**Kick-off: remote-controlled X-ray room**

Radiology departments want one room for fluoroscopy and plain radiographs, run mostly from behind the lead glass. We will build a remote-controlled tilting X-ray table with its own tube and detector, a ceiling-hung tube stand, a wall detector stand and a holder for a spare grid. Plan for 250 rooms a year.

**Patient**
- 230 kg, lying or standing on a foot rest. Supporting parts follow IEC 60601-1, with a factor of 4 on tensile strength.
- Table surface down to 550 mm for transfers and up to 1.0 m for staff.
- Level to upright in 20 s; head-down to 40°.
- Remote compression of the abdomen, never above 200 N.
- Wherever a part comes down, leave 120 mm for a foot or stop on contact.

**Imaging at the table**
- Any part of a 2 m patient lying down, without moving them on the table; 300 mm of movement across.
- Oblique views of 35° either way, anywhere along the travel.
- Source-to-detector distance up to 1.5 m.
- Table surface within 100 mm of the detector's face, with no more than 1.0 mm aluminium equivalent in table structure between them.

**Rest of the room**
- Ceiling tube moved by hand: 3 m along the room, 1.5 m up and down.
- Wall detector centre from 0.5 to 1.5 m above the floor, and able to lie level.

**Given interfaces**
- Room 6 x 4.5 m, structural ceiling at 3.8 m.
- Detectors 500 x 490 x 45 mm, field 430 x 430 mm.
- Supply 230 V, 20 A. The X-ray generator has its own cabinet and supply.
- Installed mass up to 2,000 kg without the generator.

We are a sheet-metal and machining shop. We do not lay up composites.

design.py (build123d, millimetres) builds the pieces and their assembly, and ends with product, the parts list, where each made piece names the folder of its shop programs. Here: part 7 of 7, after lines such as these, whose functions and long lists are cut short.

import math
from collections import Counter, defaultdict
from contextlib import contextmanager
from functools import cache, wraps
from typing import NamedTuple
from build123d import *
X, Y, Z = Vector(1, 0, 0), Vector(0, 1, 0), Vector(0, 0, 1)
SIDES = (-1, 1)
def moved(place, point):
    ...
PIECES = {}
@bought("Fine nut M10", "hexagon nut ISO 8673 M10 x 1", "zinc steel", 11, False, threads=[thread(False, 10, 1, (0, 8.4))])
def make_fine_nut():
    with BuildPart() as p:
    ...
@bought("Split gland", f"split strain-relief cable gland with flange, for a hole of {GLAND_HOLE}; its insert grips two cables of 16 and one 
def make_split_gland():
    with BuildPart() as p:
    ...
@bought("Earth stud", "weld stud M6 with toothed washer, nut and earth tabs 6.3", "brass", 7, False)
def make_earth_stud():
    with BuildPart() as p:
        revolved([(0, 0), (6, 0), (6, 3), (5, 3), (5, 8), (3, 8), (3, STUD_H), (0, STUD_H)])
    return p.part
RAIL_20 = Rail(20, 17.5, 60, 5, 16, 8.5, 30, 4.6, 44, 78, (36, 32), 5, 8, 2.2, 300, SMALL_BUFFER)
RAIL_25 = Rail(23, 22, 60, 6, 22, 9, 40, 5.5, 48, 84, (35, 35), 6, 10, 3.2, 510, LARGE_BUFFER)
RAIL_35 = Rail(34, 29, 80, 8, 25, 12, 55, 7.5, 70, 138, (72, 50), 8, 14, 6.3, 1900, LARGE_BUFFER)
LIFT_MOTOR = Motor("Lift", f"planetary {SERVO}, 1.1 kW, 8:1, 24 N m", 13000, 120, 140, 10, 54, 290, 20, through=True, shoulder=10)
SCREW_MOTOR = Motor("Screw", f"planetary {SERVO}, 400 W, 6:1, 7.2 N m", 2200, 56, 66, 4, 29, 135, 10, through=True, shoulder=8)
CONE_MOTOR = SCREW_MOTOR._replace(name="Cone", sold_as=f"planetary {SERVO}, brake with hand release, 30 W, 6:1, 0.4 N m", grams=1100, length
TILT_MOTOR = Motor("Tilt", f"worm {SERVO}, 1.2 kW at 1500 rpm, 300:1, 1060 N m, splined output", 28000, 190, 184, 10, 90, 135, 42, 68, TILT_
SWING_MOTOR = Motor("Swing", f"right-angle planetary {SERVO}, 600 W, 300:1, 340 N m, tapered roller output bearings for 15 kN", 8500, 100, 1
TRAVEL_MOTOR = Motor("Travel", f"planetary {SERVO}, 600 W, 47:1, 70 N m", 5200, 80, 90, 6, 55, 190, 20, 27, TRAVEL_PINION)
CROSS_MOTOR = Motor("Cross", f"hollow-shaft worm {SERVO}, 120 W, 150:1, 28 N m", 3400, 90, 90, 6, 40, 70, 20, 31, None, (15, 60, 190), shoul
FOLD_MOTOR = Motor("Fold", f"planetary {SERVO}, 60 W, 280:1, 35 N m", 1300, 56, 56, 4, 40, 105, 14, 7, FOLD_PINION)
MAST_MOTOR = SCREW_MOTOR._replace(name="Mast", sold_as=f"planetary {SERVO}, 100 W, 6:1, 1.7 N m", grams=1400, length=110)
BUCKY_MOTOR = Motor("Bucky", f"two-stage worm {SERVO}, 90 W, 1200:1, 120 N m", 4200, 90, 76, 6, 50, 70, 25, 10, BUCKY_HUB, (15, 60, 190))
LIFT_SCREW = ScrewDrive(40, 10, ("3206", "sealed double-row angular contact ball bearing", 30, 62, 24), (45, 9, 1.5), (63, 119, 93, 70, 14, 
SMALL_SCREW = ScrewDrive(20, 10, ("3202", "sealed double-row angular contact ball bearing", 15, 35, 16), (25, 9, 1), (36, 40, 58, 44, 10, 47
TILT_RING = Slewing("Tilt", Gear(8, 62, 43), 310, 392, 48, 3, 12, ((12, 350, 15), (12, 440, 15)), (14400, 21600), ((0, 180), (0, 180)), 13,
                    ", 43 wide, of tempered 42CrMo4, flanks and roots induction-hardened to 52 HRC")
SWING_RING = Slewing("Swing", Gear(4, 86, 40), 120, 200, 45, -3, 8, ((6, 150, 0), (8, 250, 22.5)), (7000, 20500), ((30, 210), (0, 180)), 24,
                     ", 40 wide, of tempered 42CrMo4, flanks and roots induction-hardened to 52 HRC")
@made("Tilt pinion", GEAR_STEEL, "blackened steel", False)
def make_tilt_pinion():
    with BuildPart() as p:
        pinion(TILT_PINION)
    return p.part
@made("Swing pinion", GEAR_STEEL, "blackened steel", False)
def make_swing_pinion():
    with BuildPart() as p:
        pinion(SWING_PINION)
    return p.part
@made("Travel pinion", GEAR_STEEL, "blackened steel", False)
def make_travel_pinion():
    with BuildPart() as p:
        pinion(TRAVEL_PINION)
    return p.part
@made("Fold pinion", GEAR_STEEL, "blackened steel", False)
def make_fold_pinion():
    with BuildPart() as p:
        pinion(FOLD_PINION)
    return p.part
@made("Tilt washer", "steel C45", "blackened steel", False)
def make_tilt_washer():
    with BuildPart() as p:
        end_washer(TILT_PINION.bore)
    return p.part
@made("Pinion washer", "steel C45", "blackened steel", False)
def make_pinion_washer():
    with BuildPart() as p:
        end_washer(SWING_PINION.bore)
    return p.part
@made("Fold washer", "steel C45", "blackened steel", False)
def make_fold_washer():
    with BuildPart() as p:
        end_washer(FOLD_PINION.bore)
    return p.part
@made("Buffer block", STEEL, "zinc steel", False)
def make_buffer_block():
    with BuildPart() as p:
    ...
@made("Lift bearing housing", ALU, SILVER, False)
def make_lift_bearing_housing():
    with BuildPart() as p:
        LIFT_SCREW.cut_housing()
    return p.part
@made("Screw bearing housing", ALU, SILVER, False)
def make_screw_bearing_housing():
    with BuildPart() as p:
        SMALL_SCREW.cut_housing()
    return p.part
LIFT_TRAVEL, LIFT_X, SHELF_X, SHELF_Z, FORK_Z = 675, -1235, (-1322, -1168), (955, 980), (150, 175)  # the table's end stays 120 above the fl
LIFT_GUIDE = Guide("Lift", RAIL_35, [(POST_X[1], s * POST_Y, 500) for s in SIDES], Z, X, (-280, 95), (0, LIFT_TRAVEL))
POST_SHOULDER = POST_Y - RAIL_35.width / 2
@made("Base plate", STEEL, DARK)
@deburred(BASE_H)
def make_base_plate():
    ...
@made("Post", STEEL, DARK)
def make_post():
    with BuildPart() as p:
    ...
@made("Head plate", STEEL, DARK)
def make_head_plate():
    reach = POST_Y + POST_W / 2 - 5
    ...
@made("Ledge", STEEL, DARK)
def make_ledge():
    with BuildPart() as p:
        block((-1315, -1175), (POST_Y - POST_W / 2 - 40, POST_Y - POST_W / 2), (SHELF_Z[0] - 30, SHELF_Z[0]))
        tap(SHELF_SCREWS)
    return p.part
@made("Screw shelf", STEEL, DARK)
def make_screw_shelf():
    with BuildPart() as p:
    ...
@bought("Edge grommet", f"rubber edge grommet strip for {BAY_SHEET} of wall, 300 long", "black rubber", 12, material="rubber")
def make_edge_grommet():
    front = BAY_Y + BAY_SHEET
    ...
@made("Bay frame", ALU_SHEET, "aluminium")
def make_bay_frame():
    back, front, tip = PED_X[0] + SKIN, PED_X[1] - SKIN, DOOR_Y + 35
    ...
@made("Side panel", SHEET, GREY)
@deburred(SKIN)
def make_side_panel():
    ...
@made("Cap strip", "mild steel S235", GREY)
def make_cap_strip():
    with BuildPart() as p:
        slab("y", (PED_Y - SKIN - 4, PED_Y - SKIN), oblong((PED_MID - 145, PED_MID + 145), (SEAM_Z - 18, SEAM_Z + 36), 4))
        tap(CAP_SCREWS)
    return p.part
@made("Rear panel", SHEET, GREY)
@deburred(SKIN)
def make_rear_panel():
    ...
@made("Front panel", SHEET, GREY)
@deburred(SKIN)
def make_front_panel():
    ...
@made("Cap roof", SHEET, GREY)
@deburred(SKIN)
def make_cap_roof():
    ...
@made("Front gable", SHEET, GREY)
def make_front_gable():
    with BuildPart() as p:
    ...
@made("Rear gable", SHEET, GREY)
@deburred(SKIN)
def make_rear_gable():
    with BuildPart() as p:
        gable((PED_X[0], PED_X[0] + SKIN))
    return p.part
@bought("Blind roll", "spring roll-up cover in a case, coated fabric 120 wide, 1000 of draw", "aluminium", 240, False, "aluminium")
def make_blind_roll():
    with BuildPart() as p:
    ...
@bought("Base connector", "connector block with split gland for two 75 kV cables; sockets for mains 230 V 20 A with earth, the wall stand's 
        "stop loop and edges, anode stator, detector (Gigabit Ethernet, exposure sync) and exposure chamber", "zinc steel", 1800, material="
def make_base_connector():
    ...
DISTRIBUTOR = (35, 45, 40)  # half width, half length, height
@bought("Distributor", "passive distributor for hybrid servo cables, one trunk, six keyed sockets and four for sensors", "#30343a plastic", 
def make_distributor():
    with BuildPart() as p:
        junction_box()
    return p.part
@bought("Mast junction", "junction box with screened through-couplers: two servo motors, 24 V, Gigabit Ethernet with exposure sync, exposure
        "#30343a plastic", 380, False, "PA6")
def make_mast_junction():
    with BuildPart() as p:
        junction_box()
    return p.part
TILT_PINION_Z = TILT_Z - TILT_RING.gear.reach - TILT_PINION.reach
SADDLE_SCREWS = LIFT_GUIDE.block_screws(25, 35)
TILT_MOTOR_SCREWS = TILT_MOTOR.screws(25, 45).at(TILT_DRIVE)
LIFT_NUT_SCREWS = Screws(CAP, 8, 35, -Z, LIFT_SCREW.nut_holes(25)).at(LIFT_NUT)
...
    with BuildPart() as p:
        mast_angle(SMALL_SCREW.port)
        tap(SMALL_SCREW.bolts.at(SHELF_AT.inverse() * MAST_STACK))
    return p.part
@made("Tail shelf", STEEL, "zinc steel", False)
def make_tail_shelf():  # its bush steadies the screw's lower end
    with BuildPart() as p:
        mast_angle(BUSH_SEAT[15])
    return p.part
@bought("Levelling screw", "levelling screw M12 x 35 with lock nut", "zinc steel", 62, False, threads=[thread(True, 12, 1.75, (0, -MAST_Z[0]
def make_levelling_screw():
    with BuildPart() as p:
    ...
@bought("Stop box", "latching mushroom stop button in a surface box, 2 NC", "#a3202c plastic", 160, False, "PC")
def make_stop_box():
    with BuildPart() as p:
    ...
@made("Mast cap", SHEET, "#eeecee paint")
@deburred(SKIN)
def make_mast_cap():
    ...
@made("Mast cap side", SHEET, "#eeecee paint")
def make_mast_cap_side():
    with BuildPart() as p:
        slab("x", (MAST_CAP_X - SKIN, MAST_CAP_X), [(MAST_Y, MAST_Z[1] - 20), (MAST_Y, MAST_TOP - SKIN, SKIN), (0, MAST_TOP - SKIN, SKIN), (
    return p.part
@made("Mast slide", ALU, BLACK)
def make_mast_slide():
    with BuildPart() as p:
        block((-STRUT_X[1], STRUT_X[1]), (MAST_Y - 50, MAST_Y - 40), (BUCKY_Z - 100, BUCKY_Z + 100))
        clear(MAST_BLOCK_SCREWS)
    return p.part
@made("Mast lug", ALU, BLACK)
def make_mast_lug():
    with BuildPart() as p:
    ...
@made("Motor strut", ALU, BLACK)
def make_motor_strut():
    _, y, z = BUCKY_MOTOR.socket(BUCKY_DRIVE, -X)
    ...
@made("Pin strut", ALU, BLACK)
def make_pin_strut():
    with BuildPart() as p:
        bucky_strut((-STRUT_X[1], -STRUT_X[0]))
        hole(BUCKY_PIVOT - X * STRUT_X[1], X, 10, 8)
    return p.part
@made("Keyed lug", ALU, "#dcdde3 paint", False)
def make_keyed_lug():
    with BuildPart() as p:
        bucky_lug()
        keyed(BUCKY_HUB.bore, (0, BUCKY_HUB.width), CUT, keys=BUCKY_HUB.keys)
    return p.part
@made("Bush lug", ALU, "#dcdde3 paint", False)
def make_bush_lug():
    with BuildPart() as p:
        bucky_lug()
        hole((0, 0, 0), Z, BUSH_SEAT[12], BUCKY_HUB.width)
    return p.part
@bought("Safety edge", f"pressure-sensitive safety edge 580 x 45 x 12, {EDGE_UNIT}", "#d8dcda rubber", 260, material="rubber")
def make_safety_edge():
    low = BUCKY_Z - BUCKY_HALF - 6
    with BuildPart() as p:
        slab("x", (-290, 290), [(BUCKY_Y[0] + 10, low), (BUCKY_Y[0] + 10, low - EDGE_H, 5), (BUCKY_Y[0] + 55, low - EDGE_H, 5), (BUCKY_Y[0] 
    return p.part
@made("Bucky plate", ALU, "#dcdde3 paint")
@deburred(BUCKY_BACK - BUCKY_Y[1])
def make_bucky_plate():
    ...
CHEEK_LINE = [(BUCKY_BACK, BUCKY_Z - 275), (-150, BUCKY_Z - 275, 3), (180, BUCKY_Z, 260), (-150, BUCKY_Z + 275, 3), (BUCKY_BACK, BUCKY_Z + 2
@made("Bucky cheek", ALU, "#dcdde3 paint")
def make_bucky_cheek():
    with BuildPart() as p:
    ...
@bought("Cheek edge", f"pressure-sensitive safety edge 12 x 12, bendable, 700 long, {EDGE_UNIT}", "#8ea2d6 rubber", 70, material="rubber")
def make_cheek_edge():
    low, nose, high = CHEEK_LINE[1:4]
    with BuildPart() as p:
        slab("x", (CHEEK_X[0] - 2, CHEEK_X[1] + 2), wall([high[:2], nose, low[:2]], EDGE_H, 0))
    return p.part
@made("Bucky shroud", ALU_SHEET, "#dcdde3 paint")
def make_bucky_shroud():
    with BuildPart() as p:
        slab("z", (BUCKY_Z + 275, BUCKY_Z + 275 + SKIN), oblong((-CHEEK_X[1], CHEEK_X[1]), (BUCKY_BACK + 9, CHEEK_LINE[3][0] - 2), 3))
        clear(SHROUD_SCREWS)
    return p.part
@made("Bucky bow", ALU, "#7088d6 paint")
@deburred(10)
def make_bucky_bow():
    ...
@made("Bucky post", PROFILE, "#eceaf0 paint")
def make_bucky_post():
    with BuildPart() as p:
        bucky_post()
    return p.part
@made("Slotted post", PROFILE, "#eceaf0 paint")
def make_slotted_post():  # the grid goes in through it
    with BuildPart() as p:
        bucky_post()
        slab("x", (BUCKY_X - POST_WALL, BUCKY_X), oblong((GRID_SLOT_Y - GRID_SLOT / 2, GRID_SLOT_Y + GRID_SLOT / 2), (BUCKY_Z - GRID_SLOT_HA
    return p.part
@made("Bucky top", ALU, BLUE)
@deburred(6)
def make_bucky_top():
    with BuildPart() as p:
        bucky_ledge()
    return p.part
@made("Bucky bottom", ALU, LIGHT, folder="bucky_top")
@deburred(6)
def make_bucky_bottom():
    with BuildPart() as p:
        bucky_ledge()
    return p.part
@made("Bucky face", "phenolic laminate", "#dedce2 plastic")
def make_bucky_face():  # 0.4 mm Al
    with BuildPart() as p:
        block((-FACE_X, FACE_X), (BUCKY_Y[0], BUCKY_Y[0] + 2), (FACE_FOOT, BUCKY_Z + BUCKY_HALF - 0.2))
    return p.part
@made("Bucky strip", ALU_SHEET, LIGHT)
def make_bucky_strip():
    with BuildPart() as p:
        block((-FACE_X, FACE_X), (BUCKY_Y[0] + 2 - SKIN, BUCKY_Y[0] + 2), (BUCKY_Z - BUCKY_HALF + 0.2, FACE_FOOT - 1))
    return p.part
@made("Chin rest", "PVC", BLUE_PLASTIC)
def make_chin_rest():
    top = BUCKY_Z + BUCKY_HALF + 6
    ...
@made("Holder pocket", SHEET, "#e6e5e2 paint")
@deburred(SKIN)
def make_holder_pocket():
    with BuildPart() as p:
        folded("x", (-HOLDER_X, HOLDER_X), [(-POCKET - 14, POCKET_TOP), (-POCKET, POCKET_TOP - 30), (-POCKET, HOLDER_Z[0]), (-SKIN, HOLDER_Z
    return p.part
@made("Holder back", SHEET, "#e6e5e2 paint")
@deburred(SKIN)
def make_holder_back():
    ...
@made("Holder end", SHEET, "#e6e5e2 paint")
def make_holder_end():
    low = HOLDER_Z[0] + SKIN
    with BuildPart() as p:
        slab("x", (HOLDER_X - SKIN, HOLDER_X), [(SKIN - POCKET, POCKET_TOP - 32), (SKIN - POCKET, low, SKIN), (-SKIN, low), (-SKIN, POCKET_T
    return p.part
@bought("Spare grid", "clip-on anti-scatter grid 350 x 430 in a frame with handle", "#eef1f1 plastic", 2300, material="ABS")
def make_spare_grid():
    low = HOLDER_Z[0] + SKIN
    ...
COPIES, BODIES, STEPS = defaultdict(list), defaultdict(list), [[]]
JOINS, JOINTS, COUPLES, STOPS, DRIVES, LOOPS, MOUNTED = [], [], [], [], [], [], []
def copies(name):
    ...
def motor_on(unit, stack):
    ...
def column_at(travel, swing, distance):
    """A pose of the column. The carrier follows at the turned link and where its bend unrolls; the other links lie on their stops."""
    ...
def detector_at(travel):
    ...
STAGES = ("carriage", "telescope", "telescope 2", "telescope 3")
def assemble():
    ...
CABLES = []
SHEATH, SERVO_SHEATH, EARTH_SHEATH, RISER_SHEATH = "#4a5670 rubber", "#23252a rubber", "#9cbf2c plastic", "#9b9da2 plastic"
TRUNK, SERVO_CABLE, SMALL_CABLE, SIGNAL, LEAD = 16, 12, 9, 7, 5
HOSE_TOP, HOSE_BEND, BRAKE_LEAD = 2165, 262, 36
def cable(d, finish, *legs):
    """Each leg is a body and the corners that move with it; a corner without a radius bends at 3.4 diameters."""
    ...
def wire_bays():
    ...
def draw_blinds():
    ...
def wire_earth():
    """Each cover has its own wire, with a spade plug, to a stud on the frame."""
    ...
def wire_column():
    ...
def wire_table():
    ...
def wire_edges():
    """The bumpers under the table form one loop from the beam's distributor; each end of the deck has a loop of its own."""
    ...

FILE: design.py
def wire_room():
    head, stand, wall_ = (lambda *p, place=place: tuple(moved(place, p[:3])) + p[3:] for place in (CEILING_HEAD, STAND_AT, WALL_STAND))
    (x, y, _), (u, v, w), (a, b, _) = HOSE_HEAD, HOSE_FOOT, moved(SOCKET_AT, HOSE_FOOT)
    low, lean, bight = w - BIGHT_DEPTH, w - 55, 3 * HOSE_D
    du, dv, _ = Vector(v - b, a - u).normalized() * (lean - low) * math.tan(math.radians(BIGHT_LEAN))
    in_hose = lambda dx, dy, z, *rest: (("stand turn", head(a + dx, b + dy, w), head(a + dx, b + dy, lean, bight), head(a + du + dx, b + dv + dy, low, bight),
                                         head(u + du + dx, v + dv + dy, low, bight), head(u + dx, v + dy, lean, bight), head(u + dx, v + dy, HOSE_TOP, HOSE_BEND)),
                                        ("ceiling tube turn", head(x + dx, y + dy, HOSE_TOP, HOSE_BEND), head(x + dx, y + dy, z), *rest))
    cable(HOSE_D, RISER_SHEATH, *in_hose(0, 0, 1865))
    cable(LEAD, SERVO_SHEATH, *in_hose(20, 0, 1795, head(SCREEN_X[0], y, 1795)))
    cable(SIGNAL, SERVO_SHEATH, *in_hose(-20, 0, 1785, head(-40, y, 1785), head(-190, y, 1740), head(-190, y, 1520), head(COLLIMATOR_X[0], y, 1520)))
    for s, (px, py, pz) in zip(SIDES, TOP_RECEPTACLES):
        cable(TRUNK, SHEATH, *in_hose(0, s * 12, 1875, head(px, py, pz + 45), head(px, py, pz)))
    way_x, _, way_z = KNEE_WAY
    for dz, turns in ((-1.6, [head(way_x, BRAKE_LEAD, way_z - 1.6), head(*moved(TURN_AT, (BRAKE_LEAD, -1.6, -52)))]),
                      (1.6, [head(way_x, 52, way_z + 1.6), head(KNEE_X, BRAKE_LEAD, way_z + 20), head(KNEE_X, BRAKE_LEAD, ARM_Z + KNEE - 28)])):
        cable(3, SERVO_SHEATH, ("stand turn", head(a, b + 41, w + 20 + dz), head(a, 60 + dz, w + 20 + dz), head(-560, 116 + dz, way_z + dz), head(way_x, 116 + dz, way_z + dz), *turns))
    socket, bend, (drop_x, drop_y) = moved(STAND_AT.inverse() * CEILING_HEAD, (a, b, w + 30)), 3 * FEED_D, FEED_DROP
    cable(FEED_D, RISER_SHEATH, ("stand turn", stand(*socket), stand(socket.X, socket.Y, socket.Z + 150)),
          ("carriage", stand(drop_x, drop_y + 4, TUB_Z[0] - 120), stand(drop_x, drop_y + 4, DECK_Z[0] - REEL_D)))
    clamps = [Vector(p) + Y * (6 + FEED_D / 2) for p in FEED_CLAMPS]
    (tail_x, tail_y, tail_z), line, high, sag = REEL_TAIL, clamps[0].Y, clamps[0].Z, 3090
    cable(FEED_D, RISER_SHEATH, ("carriage", stand(tail_x, tail_y, tail_z), stand(tail_x, 440, tail_z, bend), stand(tail_x, 440, sag, bend)),
          ("bridge", (780, line + 90, sag, bend), (780, line, high, bend), (-880, line, high, bend), (-880, line, sag, 300)), ("ground", (*OUTLET[:2], sag, 300), OUTLET))
    top, middle = DECK_Z[1] + 80, sum(CONNECTOR_X) / 2
    cable(LEAD, SERVO_SHEATH, ("carriage", stand(CONNECTOR_X[1], 50, top - 40), stand(DRUM_D / 2 - 68, 50, top - 40)))
    behind = lambda body, out: tuple(moved(TRACK_BRAKES[body], (0, 0, -40 - out)))
    cable(LEAD, SERVO_SHEATH, ("carriage", stand(middle, 72, top - 20), stand(middle, 170, top - 20), behind("carriage", 50), behind("carriage", 0)))
    cable(SMALL_CABLE, SERVO_SHEATH, ("carriage", stand(*DECK_WAY, DECK_Z[0]), stand(*DECK_WAY, top - 25), stand(drop_x, 20, top - 25), stand(CONNECTOR_X[1], 20, top - 25)))
    sensor = moved(STAND_AT * CARRIAGE_RANGER, (-20, 0, 16))
    cable(LEAD, SERVO_SHEATH, ("carriage", stand(middle + 20, 72, top - 8), stand(middle + 20, 120, top - 8), stand(80, 120, top - 8), (sensor.X - 40, sensor.Y, sensor.Z), sensor))
    tap_off, sensor, near = (-790, line, high - 10), moved(TRUCK_RANGER, (0, 0, 32)), BRIDGE_X[0] + 9  # these two leave the hose at its last clamp
    cable(LEAD, SERVO_SHEATH, ("bridge", tap_off, (-850, line + 40, high - 10), sensor + X * 30, sensor))
    cable(LEAD, SERVO_SHEATH, ("bridge", tap_off, (-850, line, BRIDGE_LOW - 30), (near, line, BRIDGE_LOW - 30), (near, STAND_Y + 120, BRIDGE_LOW - 30), behind("bridge", 40), behind("bridge", 0)))
    for _, y in ROPES:
        cable(4, "stainless steel", ("rope drum", stand(DRUM_D / 2, y, DRUM_Z + DRUM_D / 2)), ("carriage", stand(0, y, DRUM_Z + DRUM_D / 2, DRUM_D / 2)), (STAGES[3], stand(0, y, SECTION_FOOT[3] + 50)))
    for k, top in ((1, DECK_Z[0]), (2, SECTION_TOP[1])):
        (fixed, free), bend = rope_lines(k), (PULLEY_D + ROPE_D) / 2
        low = pulley_seat(k).Z - bend
        cable(ROPE_D, "stainless steel", (STAGES[k - 1], stand(*fixed, top)), (STAGES[k], stand(*fixed, low, bend), stand(*free, low, bend)), (STAGES[k + 1], stand(*free, SECTION_TOP[k + 1])))
    box = MAST_Z[0] + DISTRIBUTOR[2]
    end = MAST_MOTOR.socket(motor_on(SMALL_SCREW, MAST_STACK), X)
    cable(SMALL_CABLE, SERVO_SHEATH, ("ground", wall_(45, SPINDLE_Y, box - 20), wall_(100, SPINDLE_Y, box - 20), wall_(100, SPINDLE_Y, end[2]), wall_(*end)))
    (front, back), (low, high) = LOOP_Y, LOOP_Z
    for x in (-16.5, -5.5, 5.5, 16.5):
        cable(11, "#e9ebe8 plastic", ("ground", wall_(x, 84, box), wall_(x, 84, 110), wall_(x, 62, 170), wall_(x, 62, high, 36), wall_(x, back, high, 36), wall_(x, back, low, 36)),
              ("wall detector", wall_(x, front, low, 36), wall_(x, front, BUCKY_Z + 60)), ("wall tilt", wall_(x, BUCKY_Y[1], BUCKY_Z + 60)))
    end = BUCKY_MOTOR.socket(BUCKY_DRIVE, -X)
    cable(SMALL_CABLE, SERVO_SHEATH, ("wall detector", wall_(*end), wall_(50, *end[1:]), wall_(22, front, end[2] - 50)))
    edge, rise, mat = BUCKY_Z - BUCKY_HALF - 6 - EDGE_H / 2, BUCKY_BACK + 5, [BEHIND_PLATE.position.Z + s * BACK_BUMPER[1] / 2 for s in SIDES]
    lead = lambda body, *run: cable(3, SERVO_SHEATH, (body, *[wall_(*p) for p in run]))
    lead("wall tilt", (26, BUCKY_Y[0] + 55, edge), (26, rise, edge), (26, rise, mat[0]))
    lead("wall tilt", (26, rise + 4, mat[1]), (26, rise + 4, BUCKY_Z + 60), (26, BUCKY_Y[1] - 3, BUCKY_Z + 60))
    for s in SIDES:
        x, tip = s * sum(CHEEK_X) / 2, moved(UNDER_STRUT[s], (STRUT_BUMPER[0] / 2 - 15, s * -STRUT_BUMPER[1] / 2, EDGE_H / 2))
        lead("wall tilt", (x, CHEEK_LINE[1][0] + 4, CHEEK_LINE[1][1] - 5), (x, -165, edge), (x, BUCKY_Y[0] + 55, edge))
        lead("wall detector", (s * STRUT_X[0], tip.Y, tip.Z), (s * 22, front, tip.Z))
    (x, _, z), face = CHAMBER_WAY, moved(BUCKY_DETECTOR, (0, 0, sum(CHAMBER_Z) / 2)).Y
    lead("wall tilt", (-GRID_X, face, z), (x, face, z), (x, rise + 3, z), (-22, rise + 3, BUCKY_Z + 55))  # the chamber's line, to the flat cable
    x, y, z = MAST_STOP.position
    cable(LEAD, SERVO_SHEATH, ("ground", wall_(x, y, z), wall_(-100, y, z), wall_(-100, y, box - 20), wall_(-DISTRIBUTOR[1], y, box - 20)))


def wire():
    draw_blinds()
    wire_bays()
    wire_earth()
    wire_table()
    wire_edges()
    wire_column()
    wire_room()


if __name__ == "__main__":
    assemble()
    wire()
    assembly = Compound(children=[
        *copies("Base plate"),  # Base plate
        *copies("Post"),  # Post
        *copies("Ledge"),  # Ledge
        *copies("Head plate"),  # Head plate
        *copies("Earth stud"),  # Earth stud
        *copies("Cable clamp 90"),  # Cable clamp 90
        *copies("Button screw M5x10"),  # Button screw M5x10
        *copies("Blind roll"),  # Blind roll
        *copies("Cap screw M4x12"),  # Cap screw M4x12
        *copies("Base connector"),  # Base connector
        *copies("Cap screw M6x20"),  # Cap screw M6x20
        *copies("Lift block"),  # Lift block
        *copies("Lift rail"),  # Lift rail
        *copies("Cap screw M8x25"),  # Cap screw M8x25
        *copies("Buffer 30"),  # Buffer 30
        *copies("Screw shelf"),  # Screw shelf
        *copies("Lift screw"),  # Lift screw
        *copies("Lift nut"),  # Lift nut
        *copies("Bearing 3206 inner"),  # Bearing 3206 inner
        *copies("Bearing 3206 outer"),  # Bearing 3206 outer
        *copies("Lock nut M30"),  # Lock nut M30
        *copies("Lift bearing housing"),  # Lift bearing housing
        *copies("Lift gearmotor"),  # Lift gearmotor
        *copies("Lift output"),  # Lift output
        *copies("Cap screw M10x80"),  # Cap screw M10x80
        *copies("Cap screw M12x50"),  # Cap screw M12x50
        *copies("Saddle"),  # Saddle
        *copies("Cable liner"),  # Cable liner
        *copies("Nut fork"),  # Nut fork
        *copies("Neck"),  # Neck
        *copies("Dowel 10x40"),  # Dowel 10x40
        *copies("Fork gusset"),  # Fork gusset
        *copies("Tilt gearmotor"),  # Tilt gearmotor
        *copies("Tilt output"),  # Tilt output
        *copies("Cap screw M10x45"),  # Cap screw M10x45
        *copies("Cap screw M8x35"),  # Cap screw M8x35
        *copies("Ring plate"),  # Ring plate
        *copies("Cap screw M12x35"),  # Cap screw M12x35
        *copies("Bearing NU1010 inner"),  # Bearing NU1010 inner
        *copies("Bearing NU1010 outer"),  # Bearing NU1010 outer
        *copies("Tilt ring inner"),  # Tilt ring inner
        *copies("Tilt ring outer"),  # Tilt ring outer
        *copies("Tilt pinion"),  # Tilt pinion
        *copies("Tilt washer"),  # Tilt washer
        *copies("Countersunk screw M6x16"),  # Countersunk screw M6x16
        *copies("Carriage band"),  # Carriage band
        *copies("Carriage mask"),  # Carriage mask
        *copies("Carriage sill"),  # Carriage sill
        *copies("Button screw M5x12"),  # Button screw M5x12
        *copies("Main beam"),  # Main beam
        *copies("Link tube"),  # Link tube
        *copies("Head arm"),  # Head arm
        *copies("Foot arm"),  # Foot arm
        *copies("Hub plate"),  # Hub plate
        *copies("Hub rib"),  # Hub rib
        *copies("Grommet 16x8.5"),  # Grommet 16x8.5
        *copies("Safety bumper 470x24"),  # Safety bumper 470x24
        *copies("Safety bumper 540x120"),  # Safety bumper 540x120
        *copies("Safety bumper 700x200"),  # Safety bumper 700x200
        *copies("Distributor"),  # Distributor
        *copies("Cap screw M5x16"),  # Cap screw M5x16
        *copies("Travel rack"),  # Travel rack
        *copies("Button screw M6x45"),  # Button screw M6x45
        *copies("Travel block"),  # Travel block
        *copies("Travel rail"),  # Travel rail
        *copies("Buffer block"),  # Buffer block
        *copies("Cap screw M6x22"),  # Cap screw M6x22
        *copies("Cross block"),  # Cross block
        *copies("Cross rail"),  # Cross rail
        *copies("Buffer 20"),  # Buffer 20
        *copies("Cable clamp 62"),  # Cable clamp 62
        *copies("Cable clamp 32"),  # Cable clamp 32
        *copies("Spacer M4x20"),  # Spacer M4x20
        *copies("Hub guard"),  # Hub guard
        *copies("Countersunk screw M4x35"),  # Countersunk screw M4x35
        *copies("Detector carriage"),  # Detector carriage
        *copies("Outrigger"),  # Outrigger
        *copies("Travel gearmotor"),  # Travel gearmotor
        *copies("Travel output"),  # Travel output
        *copies("Travel pinion"),  # Travel pinion
        *copies("Pinion washer"),  # Pinion washer
        *copies("Countersunk screw M6x35"),  # Countersunk screw M6x35
        *copies("Cap screw M6x25"),  # Cap screw M6x25
        *copies("Column carriage"),  # Column carriage
        *copies("Detector tray"),  # Detector tray
        *copies("Countersunk screw M4x12"),  # Countersunk screw M4x12
        *copies("Beam stop"),  # Beam stop
        *copies("Flat detector"),  # Flat detector
        *copies("Button screw M6x14"),  # Button screw M6x14
        *copies("Exposure chamber"),  # Exposure chamber
        *copies("Grid guide"),  # Grid guide
        *copies("Grid felt"),  # Grid felt
        *copies("Countersunk screw M4x16"),  # Countersunk screw M4x16
        *copies("Scatter grid"),  # Scatter grid
        *copies("Swing ring inner"),  # Swing ring inner
        *copies("Swing ring outer"),  # Swing ring outer
        *copies("Cap screw M8x40"),  # Cap screw M8x40
        *copies("Column foot"),  # Column foot
        *copies("Column cheek"),  # Column cheek
        *copies("Pinion guard"),  # Pinion guard
        *copies("Screw bridge"),  # Screw bridge
        *copies("Column back"),  # Column back
        *copies("Column front"),  # Column front
        *copies("Screw lug"),  # Screw lug
        *copies("Cover wing"),  # Cover wing
        *copies("Swing gearmotor"),  # Swing gearmotor
        *copies("Swing output"),  # Swing output
        *copies("Swing pinion"),  # Swing pinion
        *copies("Button screw M8x35"),  # Button screw M8x35
        *copies("Cone block"),  # Cone block
        *copies("Cone rail"),  # Cone rail
        *copies("Column screw"),  # Column screw
        *copies("Column nut"),  # Column nut
        *copies("Bearing 3202 inner"),  # Bearing 3202 inner
        *copies("Bearing 3202 outer"),  # Bearing 3202 outer
        *copies("Lock nut M15"),  # Lock nut M15
        *copies("Screw bearing housing"),  # Screw bearing housing
        *copies("Cone gearmotor"),  # Cone gearmotor
        *copies("Cone output"),  # Cone output
        *copies("Cap screw M4x55"),  # Cap screw M4x55
        *copies("Cone slide"),  # Cone slide
        *copies("Nut hanger"),  # Nut hanger
        *copies("Motor cheek"),  # Motor cheek
        *copies("Pin cheek"),  # Pin cheek
        *copies("Countersunk screw M5x16"),  # Countersunk screw M5x16
        *copies("Cap screw M5x20"),  # Cap screw M5x20
        *copies("Fold gearmotor"),  # Fold gearmotor
        *copies("Fold output"),  # Fold output
        *copies("Fold pinion"),  # Fold pinion
        *copies("Fold washer"),  # Fold washer
        *copies("Cone lever"),  # Cone lever
        *copies("Force gauge"),  # Force gauge
        *copies("Fold wheel"),  # Fold wheel
        *copies("Countersunk screw M5x25"),  # Countersunk screw M5x25
        *copies("Bush 12x25"),  # Bush 12x25
        *copies("Foot cone half"),  # Foot cone half
        *copies("Head cone half"),  # Head cone half
        *copies("Button screw M4x8"),  # Button screw M4x8
        *copies("Fold pin"),  # Fold pin
        *copies("Column tube"),  # Column tube
        *copies("Arm tube"),  # Arm tube
        *copies("Nut cap"),  # Nut cap
        *copies("Column spine"),  # Column spine
        *copies("Arm collar"),  # Arm collar
        *copies("Grommet 16x5"),  # Grommet 16x5
        *copies("Column block"),  # Column block
        *copies("Column rail"),  # Column rail
        *copies("Cap screw M5x18"),  # Cap screw M5x18
        *copies("Screw gearmotor"),  # Screw gearmotor
        *copies("Screw output"),  # Screw output
        *copies("Back cover"),  # Back cover
        *copies("Release knob"),  # Release knob
        *copies("Fine nut M10"),  # Fine nut M10
        *copies("Bearing flange"),  # Bearing flange
        *copies("Dowel 10x32"),  # Dowel 10x32
        *copies("Turn bearing outer"),  # Turn bearing outer
        *copies("Turn bearing inner"),  # Turn bearing inner
        *copies("Turn brake"),  # Turn brake
        *copies("Turn brake disc"),  # Turn brake disc
        *copies("Cap screw M5x50"),  # Cap screw M5x50
        *copies("Head hub"),  # Head hub
        *copies("Cradle floor"),  # Cradle floor
        *copies("Cradle back"),  # Cradle back
        *copies("Cradle stay"),  # Cradle stay
        *copies("Cradle rib"),  # Cradle rib
        *copies("Gland lug"),  # Gland lug
        *copies("Dowel 10x24"),  # Dowel 10x24
        *copies("Cap screw M5x35"),  # Cap screw M5x35
        *copies("Collimator"),  # Collimator
        *copies("Collimator rails"),  # Collimator rails
        *copies("Collimator face"),  # Collimator face
        *copies("Collimator display"),  # Collimator display
        *copies("Collimator knob"),  # Collimator knob
        *copies("X-ray tube"),  # X-ray tube
        *copies("Cap screw M8x20"),  # Cap screw M8x20
        *copies("Standoff M5x34"),  # Standoff M5x34
        *copies("Head shell"),  # Head shell
        *copies("Washer M5"),  # Washer M5
        *copies("Foot shell"),  # Foot shell
        *copies("Head grille"),  # Head grille
        *copies("Cable duct"),  # Cable duct
        *copies("Duct side"),  # Duct side
        *copies("Duct lid"),  # Duct lid
        *copies("Duct plate"),  # Duct plate
        *copies("Split gland"),  # Split gland
        *copies("Column skirt"),  # Column skirt
        *copies("Foot housing half"),  # Foot housing half
        *copies("Housing lip"),  # Housing lip
        *copies("Head housing half"),  # Head housing half
        *copies("Handset rack"),  # Handset rack
        *copies("Button screw M4x10"),  # Button screw M4x10
        *copies("Nut M4"),  # Nut M4
        *copies("Carrier foot"),  # Carrier foot
        *copies("Button screw M5x16"),  # Button screw M5x16
        *copies("Carrier head"),  # Carrier head
        *copies("Carrier link"),  # Carrier link
        *copies("Bush 20x20"),  # Bush 20x20
        *copies("Cross gearmotor"),  # Cross gearmotor
        *copies("Cross output"),  # Cross output
        *copies("Cap screw M6x30"),  # Cap screw M6x30
        *copies("Cross shaft"),  # Cross shaft
        *copies("Parallel key"),  # Parallel key
        *copies("Thrust sleeve"),  # Thrust sleeve
        *copies("End member"),  # End member
        *copies("Drive plate"),  # Drive plate
        *copies("End wall"),  # End wall
        *copies("Tabletop screw"),  # Tabletop screw
        *copies("Tabletop nut"),  # Tabletop nut
        *copies("Nut bracket"),  # Nut bracket
        *copies("Buffer ring"),  # Buffer ring
        *copies("Side trough"),  # Side trough
        *copies("Side bar"),  # Side bar
        *copies("Track roller"),  # Track roller
        *copies("Glide pad"),  # Glide pad
        *copies("Track lid"),  # Track lid
        *copies("Rear bar"),  # Rear bar
        *copies("Cap screw M4x45"),  # Cap screw M4x45
        *copies("Cross rack"),  # Cross rack
        *copies("Safety bumper 576x42"),  # Safety bumper 576x42
        *copies("End block"),  # End block
        *copies("Spill cover"),  # Spill cover
        *copies("Front profile"),  # Front profile
        *copies("Track strip"),  # Track strip
        *copies("Rear profile"),  # Rear profile
        *copies("Tabletop panel"),  # Tabletop panel
        *copies("Grip bar"),  # Grip bar
        *copies("Grip lug"),  # Grip lug
        *copies("Rail clamp"),  # Rail clamp
        *copies("Tube plug 25"),  # Tube plug 25
        *copies("Hand grip"),  # Hand grip
        *copies("Head bar"),  # Head bar
        *copies("Bar lug"),  # Bar lug
        *copies("Tube plug 40"),  # Tube plug 40
        *copies("Clamp knob"),  # Clamp knob
        *copies("Footboard"),  # Footboard
        *copies("Footboard brace"),  # Footboard brace
        *copies("Front shoe"),  # Front shoe
        *copies("Shoe cap"),  # Shoe cap
        *copies("Rear shoe"),  # Rear shoe
        *copies("Countersunk screw M6x30"),  # Countersunk screw M6x30
        *copies("Latch plunger"),  # Latch plunger
        *copies("Belly cover"),  # Belly cover
        *copies("Belly angle"),  # Belly angle
        *copies("Nut M5"),  # Nut M5
        *copies("Safety bumper 1960x45"),  # Safety bumper 1960x45
        *copies("Safety bumper 620x45"),  # Safety bumper 620x45
        *copies("Fascia rail"),  # Fascia rail
        *copies("Grommet 16x4"),  # Grommet 16x4
        *copies("Spacer M3x6"),  # Spacer M3x6
        *copies("Keypad board"),  # Keypad board
        *copies("Cap screw M3x12"),  # Cap screw M3x12
        *copies("Cap screw M6x16"),  # Cap screw M6x16
        *copies("Rail hood"),  # Rail hood
        *copies("Hood apron"),  # Hood apron
        *copies("Standoff M5x52"),  # Standoff M5x52
        *copies("Foot end cover"),  # Foot end cover
        *copies("Hatch"),  # Hatch
        *copies("Vent mesh"),  # Vent mesh
        *copies("Head end cover"),  # Head end cover
        *copies("Keypad sleeve"),  # Keypad sleeve
        *copies("Keypad"),  # Keypad
        *copies("Keypad display"),  # Keypad display
        *copies("Keypad bezel"),  # Keypad bezel
        *copies("Stop housing"),  # Stop housing
        *copies("Stop button"),  # Stop button
        *copies("Stop contacts"),  # Stop contacts
        *copies("Long bumper"),  # Long bumper
        *copies("Short bumper"),  # Short bumper
        *copies("Fascia cuff"),  # Fascia cuff
        *copies("Head cap"),  # Head cap
        *copies("Foot cap"),  # Foot cap
        *copies("Washer M4"),  # Washer M4
        *copies("Spacer M8x12"),  # Spacer M8x12
        *copies("Bay frame"),  # Bay frame
        *copies("Edge grommet"),  # Edge grommet
        *copies("Servo drive"),  # Servo drive
        *copies("Table drive"),  # Table drive
        *copies("Column drive"),  # Column drive
        *copies("Braking resistor"),  # Braking resistor
        *copies("Cap screw M4x8"),  # Cap screw M4x8
        *copies("Power supply"),  # Power supply
        *copies("Mains filter"),  # Mains filter
        *copies("Contactor"),  # Contactor
        *copies("Motion controller"),  # Motion controller
        *copies("Safety board"),  # Safety board
        *copies("Edge board"),  # Edge board
        *copies("Front panel"),  # Front panel
        *copies("Rear panel"),  # Rear panel
        *copies("Side panel"),  # Side panel
        *copies("Cap strip"),  # Cap strip
        *copies("Button screw M4x6"),  # Button screw M4x6
        *copies("Cap roof"),  # Cap roof
        *copies("Front gable"),  # Front gable
        *copies("Rear gable"),  # Rear gable
        *copies("Ceiling rail"),  # Ceiling rail
        *copies("Rail strip"),  # Rail strip
        *copies("Knee tube"),  # Knee tube
        *copies("Knee upright"),  # Knee upright
        *copies("Hose arm"),  # Hose arm
        *copies("Hose ring"),  # Hose ring
        *copies("Hose socket"),  # Hose socket
        *copies("Telescope foot"),  # Telescope foot
        *copies("Rope terminal"),  # Rope terminal
        *copies("Rope stud"),  # Rope stud
        *copies("Inner section"),  # Inner section
        *copies("Third collar"),  # Third collar
        *copies("Roller shoe"),  # Roller shoe
        *copies("Inner glide"),  # Inner glide
        *copies("Cap screw M5x25"),  # Cap screw M5x25
        *copies("Third section"),  # Third section
        *copies("Rope pulley"),  # Rope pulley
        *copies("Stop block"),  # Stop block
        *copies("Stop pad"),  # Stop pad
        *copies("Second collar"),  # Second collar
        *copies("Third glide"),  # Third glide
        *copies("Second section"),  # Second section
        *copies("Outer collar"),  # Outer collar
        *copies("Second glide"),  # Second glide
        *copies("Outer section"),  # Outer section
        *copies("Carriage tub"),  # Carriage tub
        *copies("Tub end"),  # Tub end
        *copies("Grommet 70x1.5"),  # Grommet 70x1.5
        *copies("Carriage deck"),  # Carriage deck
        *copies("Hose reel"),  # Hose reel
        *copies("Carriage side"),  # Carriage side
        *copies("Guide plate"),  # Guide plate
        *copies("Guide roller"),  # Guide roller
        *copies("Balancer"),  # Balancer
        *copies("Balancer drum"),  # Balancer drum
        *copies("Carriage connector"),  # Carriage connector
        *copies("Distance sensor"),  # Distance sensor
        *copies("Cap screw M4x40"),  # Cap screw M4x40
        *copies("Bridge beam"),  # Bridge beam
        *copies("Beam strip"),  # Beam strip
        *copies("Track brake"),  # Track brake
        *copies("Track brake pad"),  # Track brake pad
        *copies("Bridge truck"),  # Bridge truck
        *copies("Countersunk screw M8x30"),  # Countersunk screw M8x30
        *copies("Hose clamp"),  # Hose clamp
        *copies("End stop"),  # End stop
        *copies("Ceiling connector"),  # Ceiling connector
        *copies("Collimator panel"),  # Collimator panel
        *copies("Screen bracket"),  # Screen bracket
        *copies("Steering handle"),  # Steering handle
        *copies("Tube plug 30"),  # Tube plug 30
        *copies("Touch panel"),  # Touch panel
        *copies("Touch screen"),  # Touch screen
        *copies("Ceiling tube"),  # Ceiling tube
        *copies("Left ceiling shell"),  # Left ceiling shell
        *copies("Right ceiling shell"),  # Right ceiling shell
        *copies("Handle pad"),  # Handle pad
        *copies("Mast foot"),  # Mast foot
        *copies("Mast junction"),  # Mast junction
        *copies("Mast"),  # Mast
        *copies("Countersunk screw M8x35"),  # Countersunk screw M8x35
        *copies("Tail shelf"),  # Tail shelf
        *copies("Bush 15x12"),  # Bush 15x12
        *copies("Mast block"),  # Mast block
        *copies("Mast rail"),  # Mast rail
        *copies("Mast slide"),  # Mast slide
        *copies("Motor strut"),  # Motor strut
        *copies("Pin strut"),  # Pin strut
        *copies("Mast lug"),  # Mast lug
        *copies("Safety bumper 150x8"),  # Safety bumper 150x8
        *copies("Mast shelf"),  # Mast shelf
        *copies("Mast screw"),  # Mast screw
        *copies("Mast nut"),  # Mast nut
        *copies("Mast gearmotor"),  # Mast gearmotor
        *copies("Mast output"),  # Mast output
        *copies("Mast blind"),  # Mast blind
        *copies("Countersunk screw M4x25"),  # Countersunk screw M4x25
        *copies("Levelling screw"),  # Levelling screw
        *copies("Stop box"),  # Stop box
        *copies("Mast cap"),  # Mast cap
        *copies("Mast cap side"),  # Mast cap side
        *copies("Bucky gearmotor"),  # Bucky gearmotor
        *copies("Bucky output"),  # Bucky output
        *copies("Countersunk screw M6x20"),  # Countersunk screw M6x20
        *copies("Bucky plate"),  # Bucky plate
        *copies("Bush lug"),  # Bush lug
        *copies("Bucky cheek"),  # Bucky cheek
        *copies("Keyed lug"),  # Keyed lug
        *copies("Cheek edge"),  # Cheek edge
        *copies("Safety bumper 360x280"),  # Safety bumper 360x280
        *copies("Bush 12x20"),  # Bush 12x20
        *copies("Slotted post"),  # Slotted post
        *copies("Bucky post"),  # Bucky post
        *copies("Bucky face"),  # Bucky face
        *copies("Bucky strip"),  # Bucky strip
        *copies("Bucky top"),  # Bucky top
        *copies("Bucky shroud"),  # Bucky shroud
        *copies("Bucky bottom"),  # Bucky bottom
        *copies("Safety edge"),  # Safety edge
        *copies("Chin rest"),  # Chin rest
        *copies("Spacer M6x27"),  # Spacer M6x27
        *copies("Bucky bow"),  # Bucky bow
        *copies("Holder pocket"),  # Holder pocket
        *copies("Holder back"),  # Holder back
        *copies("Holder end"),  # Holder end
        *copies("Spare grid"),  # Spare grid
    ])
    product = {
        "name": "Remote-controlled X-ray table with ceiling stand and wall stand",
        "yearly": 250,

        "pieces": {name: PIECES[name] for name in COPIES},
        "bodies": dict(BODIES),
        "joins": JOINS,
        "joints": JOINTS,
        "stops": STOPS,
        "couples": COUPLES,
        "loops": LOOPS,
        "drives": DRIVES,
        "tolerances": {"together": [["Ring plate", "Neck"]]},
        "tools": [{"on": "Tabletop panel-1", "at": (0, 0, TOP_Z), "payload_kg": 230}],
        "carries": [{"on": ["Tabletop panel-1"], "newtons": 2300}, {"on": ["Footboard-1"], "newtons": 2300, "way": (0, 1, 0)}],
        # Supply rails
        #   230 V 20 A, all in 12 mm cable: base connector, breaker and filter, two contactors in series, then the four drives, which feed all twelve motors.
        #   DC link: 9 mm from drive to drive and to the braking resistor, which takes up to 1.2 kW from the axes that lower a load.
        #   24 V 20 A: power supply to the controller; on to the safety board and the edge board, in the 9 mm control cable to the drives, their brake outputs and the trunks,
        #     and in a 9 mm cable to the base connector, for both tube heads and the wall stand.
        #   CAN: controller, control cable, drive to drive, and by the trunks to keypad board and collimator. Ethernet and CAN: controller to base connector.
        #   150 kV: two 16 mm cables to each tube, in one piece from the generator's cabinet; they pass the base connector and the ceiling connector in glands, and plug in at the tube.
        #   Earth: base connector to the main stud and from studs on the frame to each cover; the trunks' earth cores end on studs on beam and column, and those of motors and tubes bond the other links.
        # Each gearmotor has one hybrid cable for its winding, earth, brake and encoder.
        #   Lift and tilt: a servo drive each, 12 mm cable, 12 A peak.
        #   Detector, cross and long: table drive, 16 mm trunk through the tilt axis to the beam's distributor, then 9 mm, 8 A peak.
        #   Column travel, swing, source distance, cone and fold: column drive, 16 mm trunk through the carrier to the column's distributor, then 9 mm.
        #   Wall detector and its tilt: table drive, 12 mm to the base connector, the room's floor duct to the mast's junction, then 9 mm and the flat cable.
        # Force gauge: 3 mm lead to the fold gearmotor's plug. It blocks the table above 60 N and stops the cone at 155 N. The release knob opens the cone's brake without power.
        # Tube turn brake and its encoder, collimator, stator and thermal switch: 12 mm head cable; the brake's 5 mm lead leaves it in the duct and runs inside the arm.
        # Ceiling head: two high-voltage cables and a 9 mm control cable run in one piece, in a hose, from the ceiling connector in a loop to the bridge, in a loop to the carriage,
        #   over the spring reel and down behind the telescope. The touch panel's keys release the brakes; their encoders, the balancer's and two distance sensors report the stand's pose.
        # Table detector: a 7 mm cable of its own (gigabit Ethernet, exposure sync, 24 V) through the tilt axis to the base connector, and on to the imaging computer.
        #   Its exposure chamber: a screened 3 mm lead beside it to the base connector, and on to the generator.
        # Wall detector and its chamber: the same lines in the flat cable to the mast's junction, and by the floor duct to imaging computer and generator.
        # Keypad: its tail to the keypad board, which is on CAN in the table trunk.
        # Stop chain, two channels in series: fascia button, table trunk and 7 mm lead to the safety board; the wall stand's stop box and the console's button,
        #   by the base connector and a 5 mm lead. The board's relays drop both contactors and the drives' torque; the brakes then close.
        #   The controller reads both channels and the contactors' mirror contacts, and enables no move until it has seen both contactors drop.
        # Safety edges are not in the stop chain. Four loops each hold a relay on the edge board, whose contacts feed the drives' safe direction inputs, so that the way back stays free:
        #   under the table (links, hub, beam, belly), by the table trunk: blocks lowering and tilt toward the floor. Head end and foot end of the deck: each blocks the tabletop's run that closes on it.
        #   Wall detector (lower edge, cheeks, back, struts), by flat cable, floor duct and base connector: blocks lowering and tilting down.
        # The controller holds the lift up while the table tilts, the tabletop forward while the column swings, and the table down while the ceiling stand is over it.
        #   In tilt it shortens the tabletop's run so that all stays 120 above the floor; near the head end it shortens the swing to the carrier's reach.
        #   It keeps the blue housing 25 from the rail hoods: the outward swing falls from 40 deg at 490 of travel to 20 deg at either end.
        #   It keeps the cone 25 from the collimator: the cone rises past 280 only when it is folded out by 60 deg or the source distance is 1,250 or more.
        # Lift and tilt: the seven cables to the table are torsion-rated, 180 deg a metre. They are clamped on the screw shelf and on the hub plate, and nowhere on the lift;
        #   the whole loop between these clamps, 0.9 m or more, bends with the lift and takes the tilt's twist.
        # Tube turn: the three cables to the head stand in a service loop, 0.8 m or more, between the duct's gland and the head's, and are not tied to the arm.
        # Detector travel: its four cables run in a carrier on the belly, and are clamped before its foot and behind its head.
        "cables": CABLES,
        "order": STEPS[0],
        "stands": False,
        "mounted": MOUNTED,  # on floor, ceiling and wall
        "spec": {"grams": 1_680_000, "volts": 230, "watts": 4600},  # table unit 1,300 kg; ceiling stand 270 and wall stand 110 are estimates
        "show": [
            {"move": {"lift": LIFT_TRAVEL, "cone fold": CONE_OUT, "telescope": STAGE_TRAVEL[0], "bridge": -700}, "seconds": 1.2},
            {"move": {"long": 500, "cross": 120, "cone": CONE_TRAVEL, **column_at(0, 0, 300), "carriage": 988, "stand turn": 90}, "seconds": 1.1},
            {"move": {"long": 0, "cross": 0, **column_at(300, -20, 300), **detector_at(300), "cone fold": CONE_FOLD, "telescope": 200, "ceiling tube turn": -90, "wall detector": 170}, "seconds": 1.1},
            {"move": {**column_at(0, 0, 300), **detector_at(0), "cone": 200, "tilt": 90, "telescope": 480, "wall detector": -740}, "seconds": 1.6},
            {"move": {"tilt": -20, "tube turn": 30, "telescope": 100, "ceiling tube turn": 0, "wall detector": -500, "wall tilt": 90}, "seconds": 1.4}],
    }
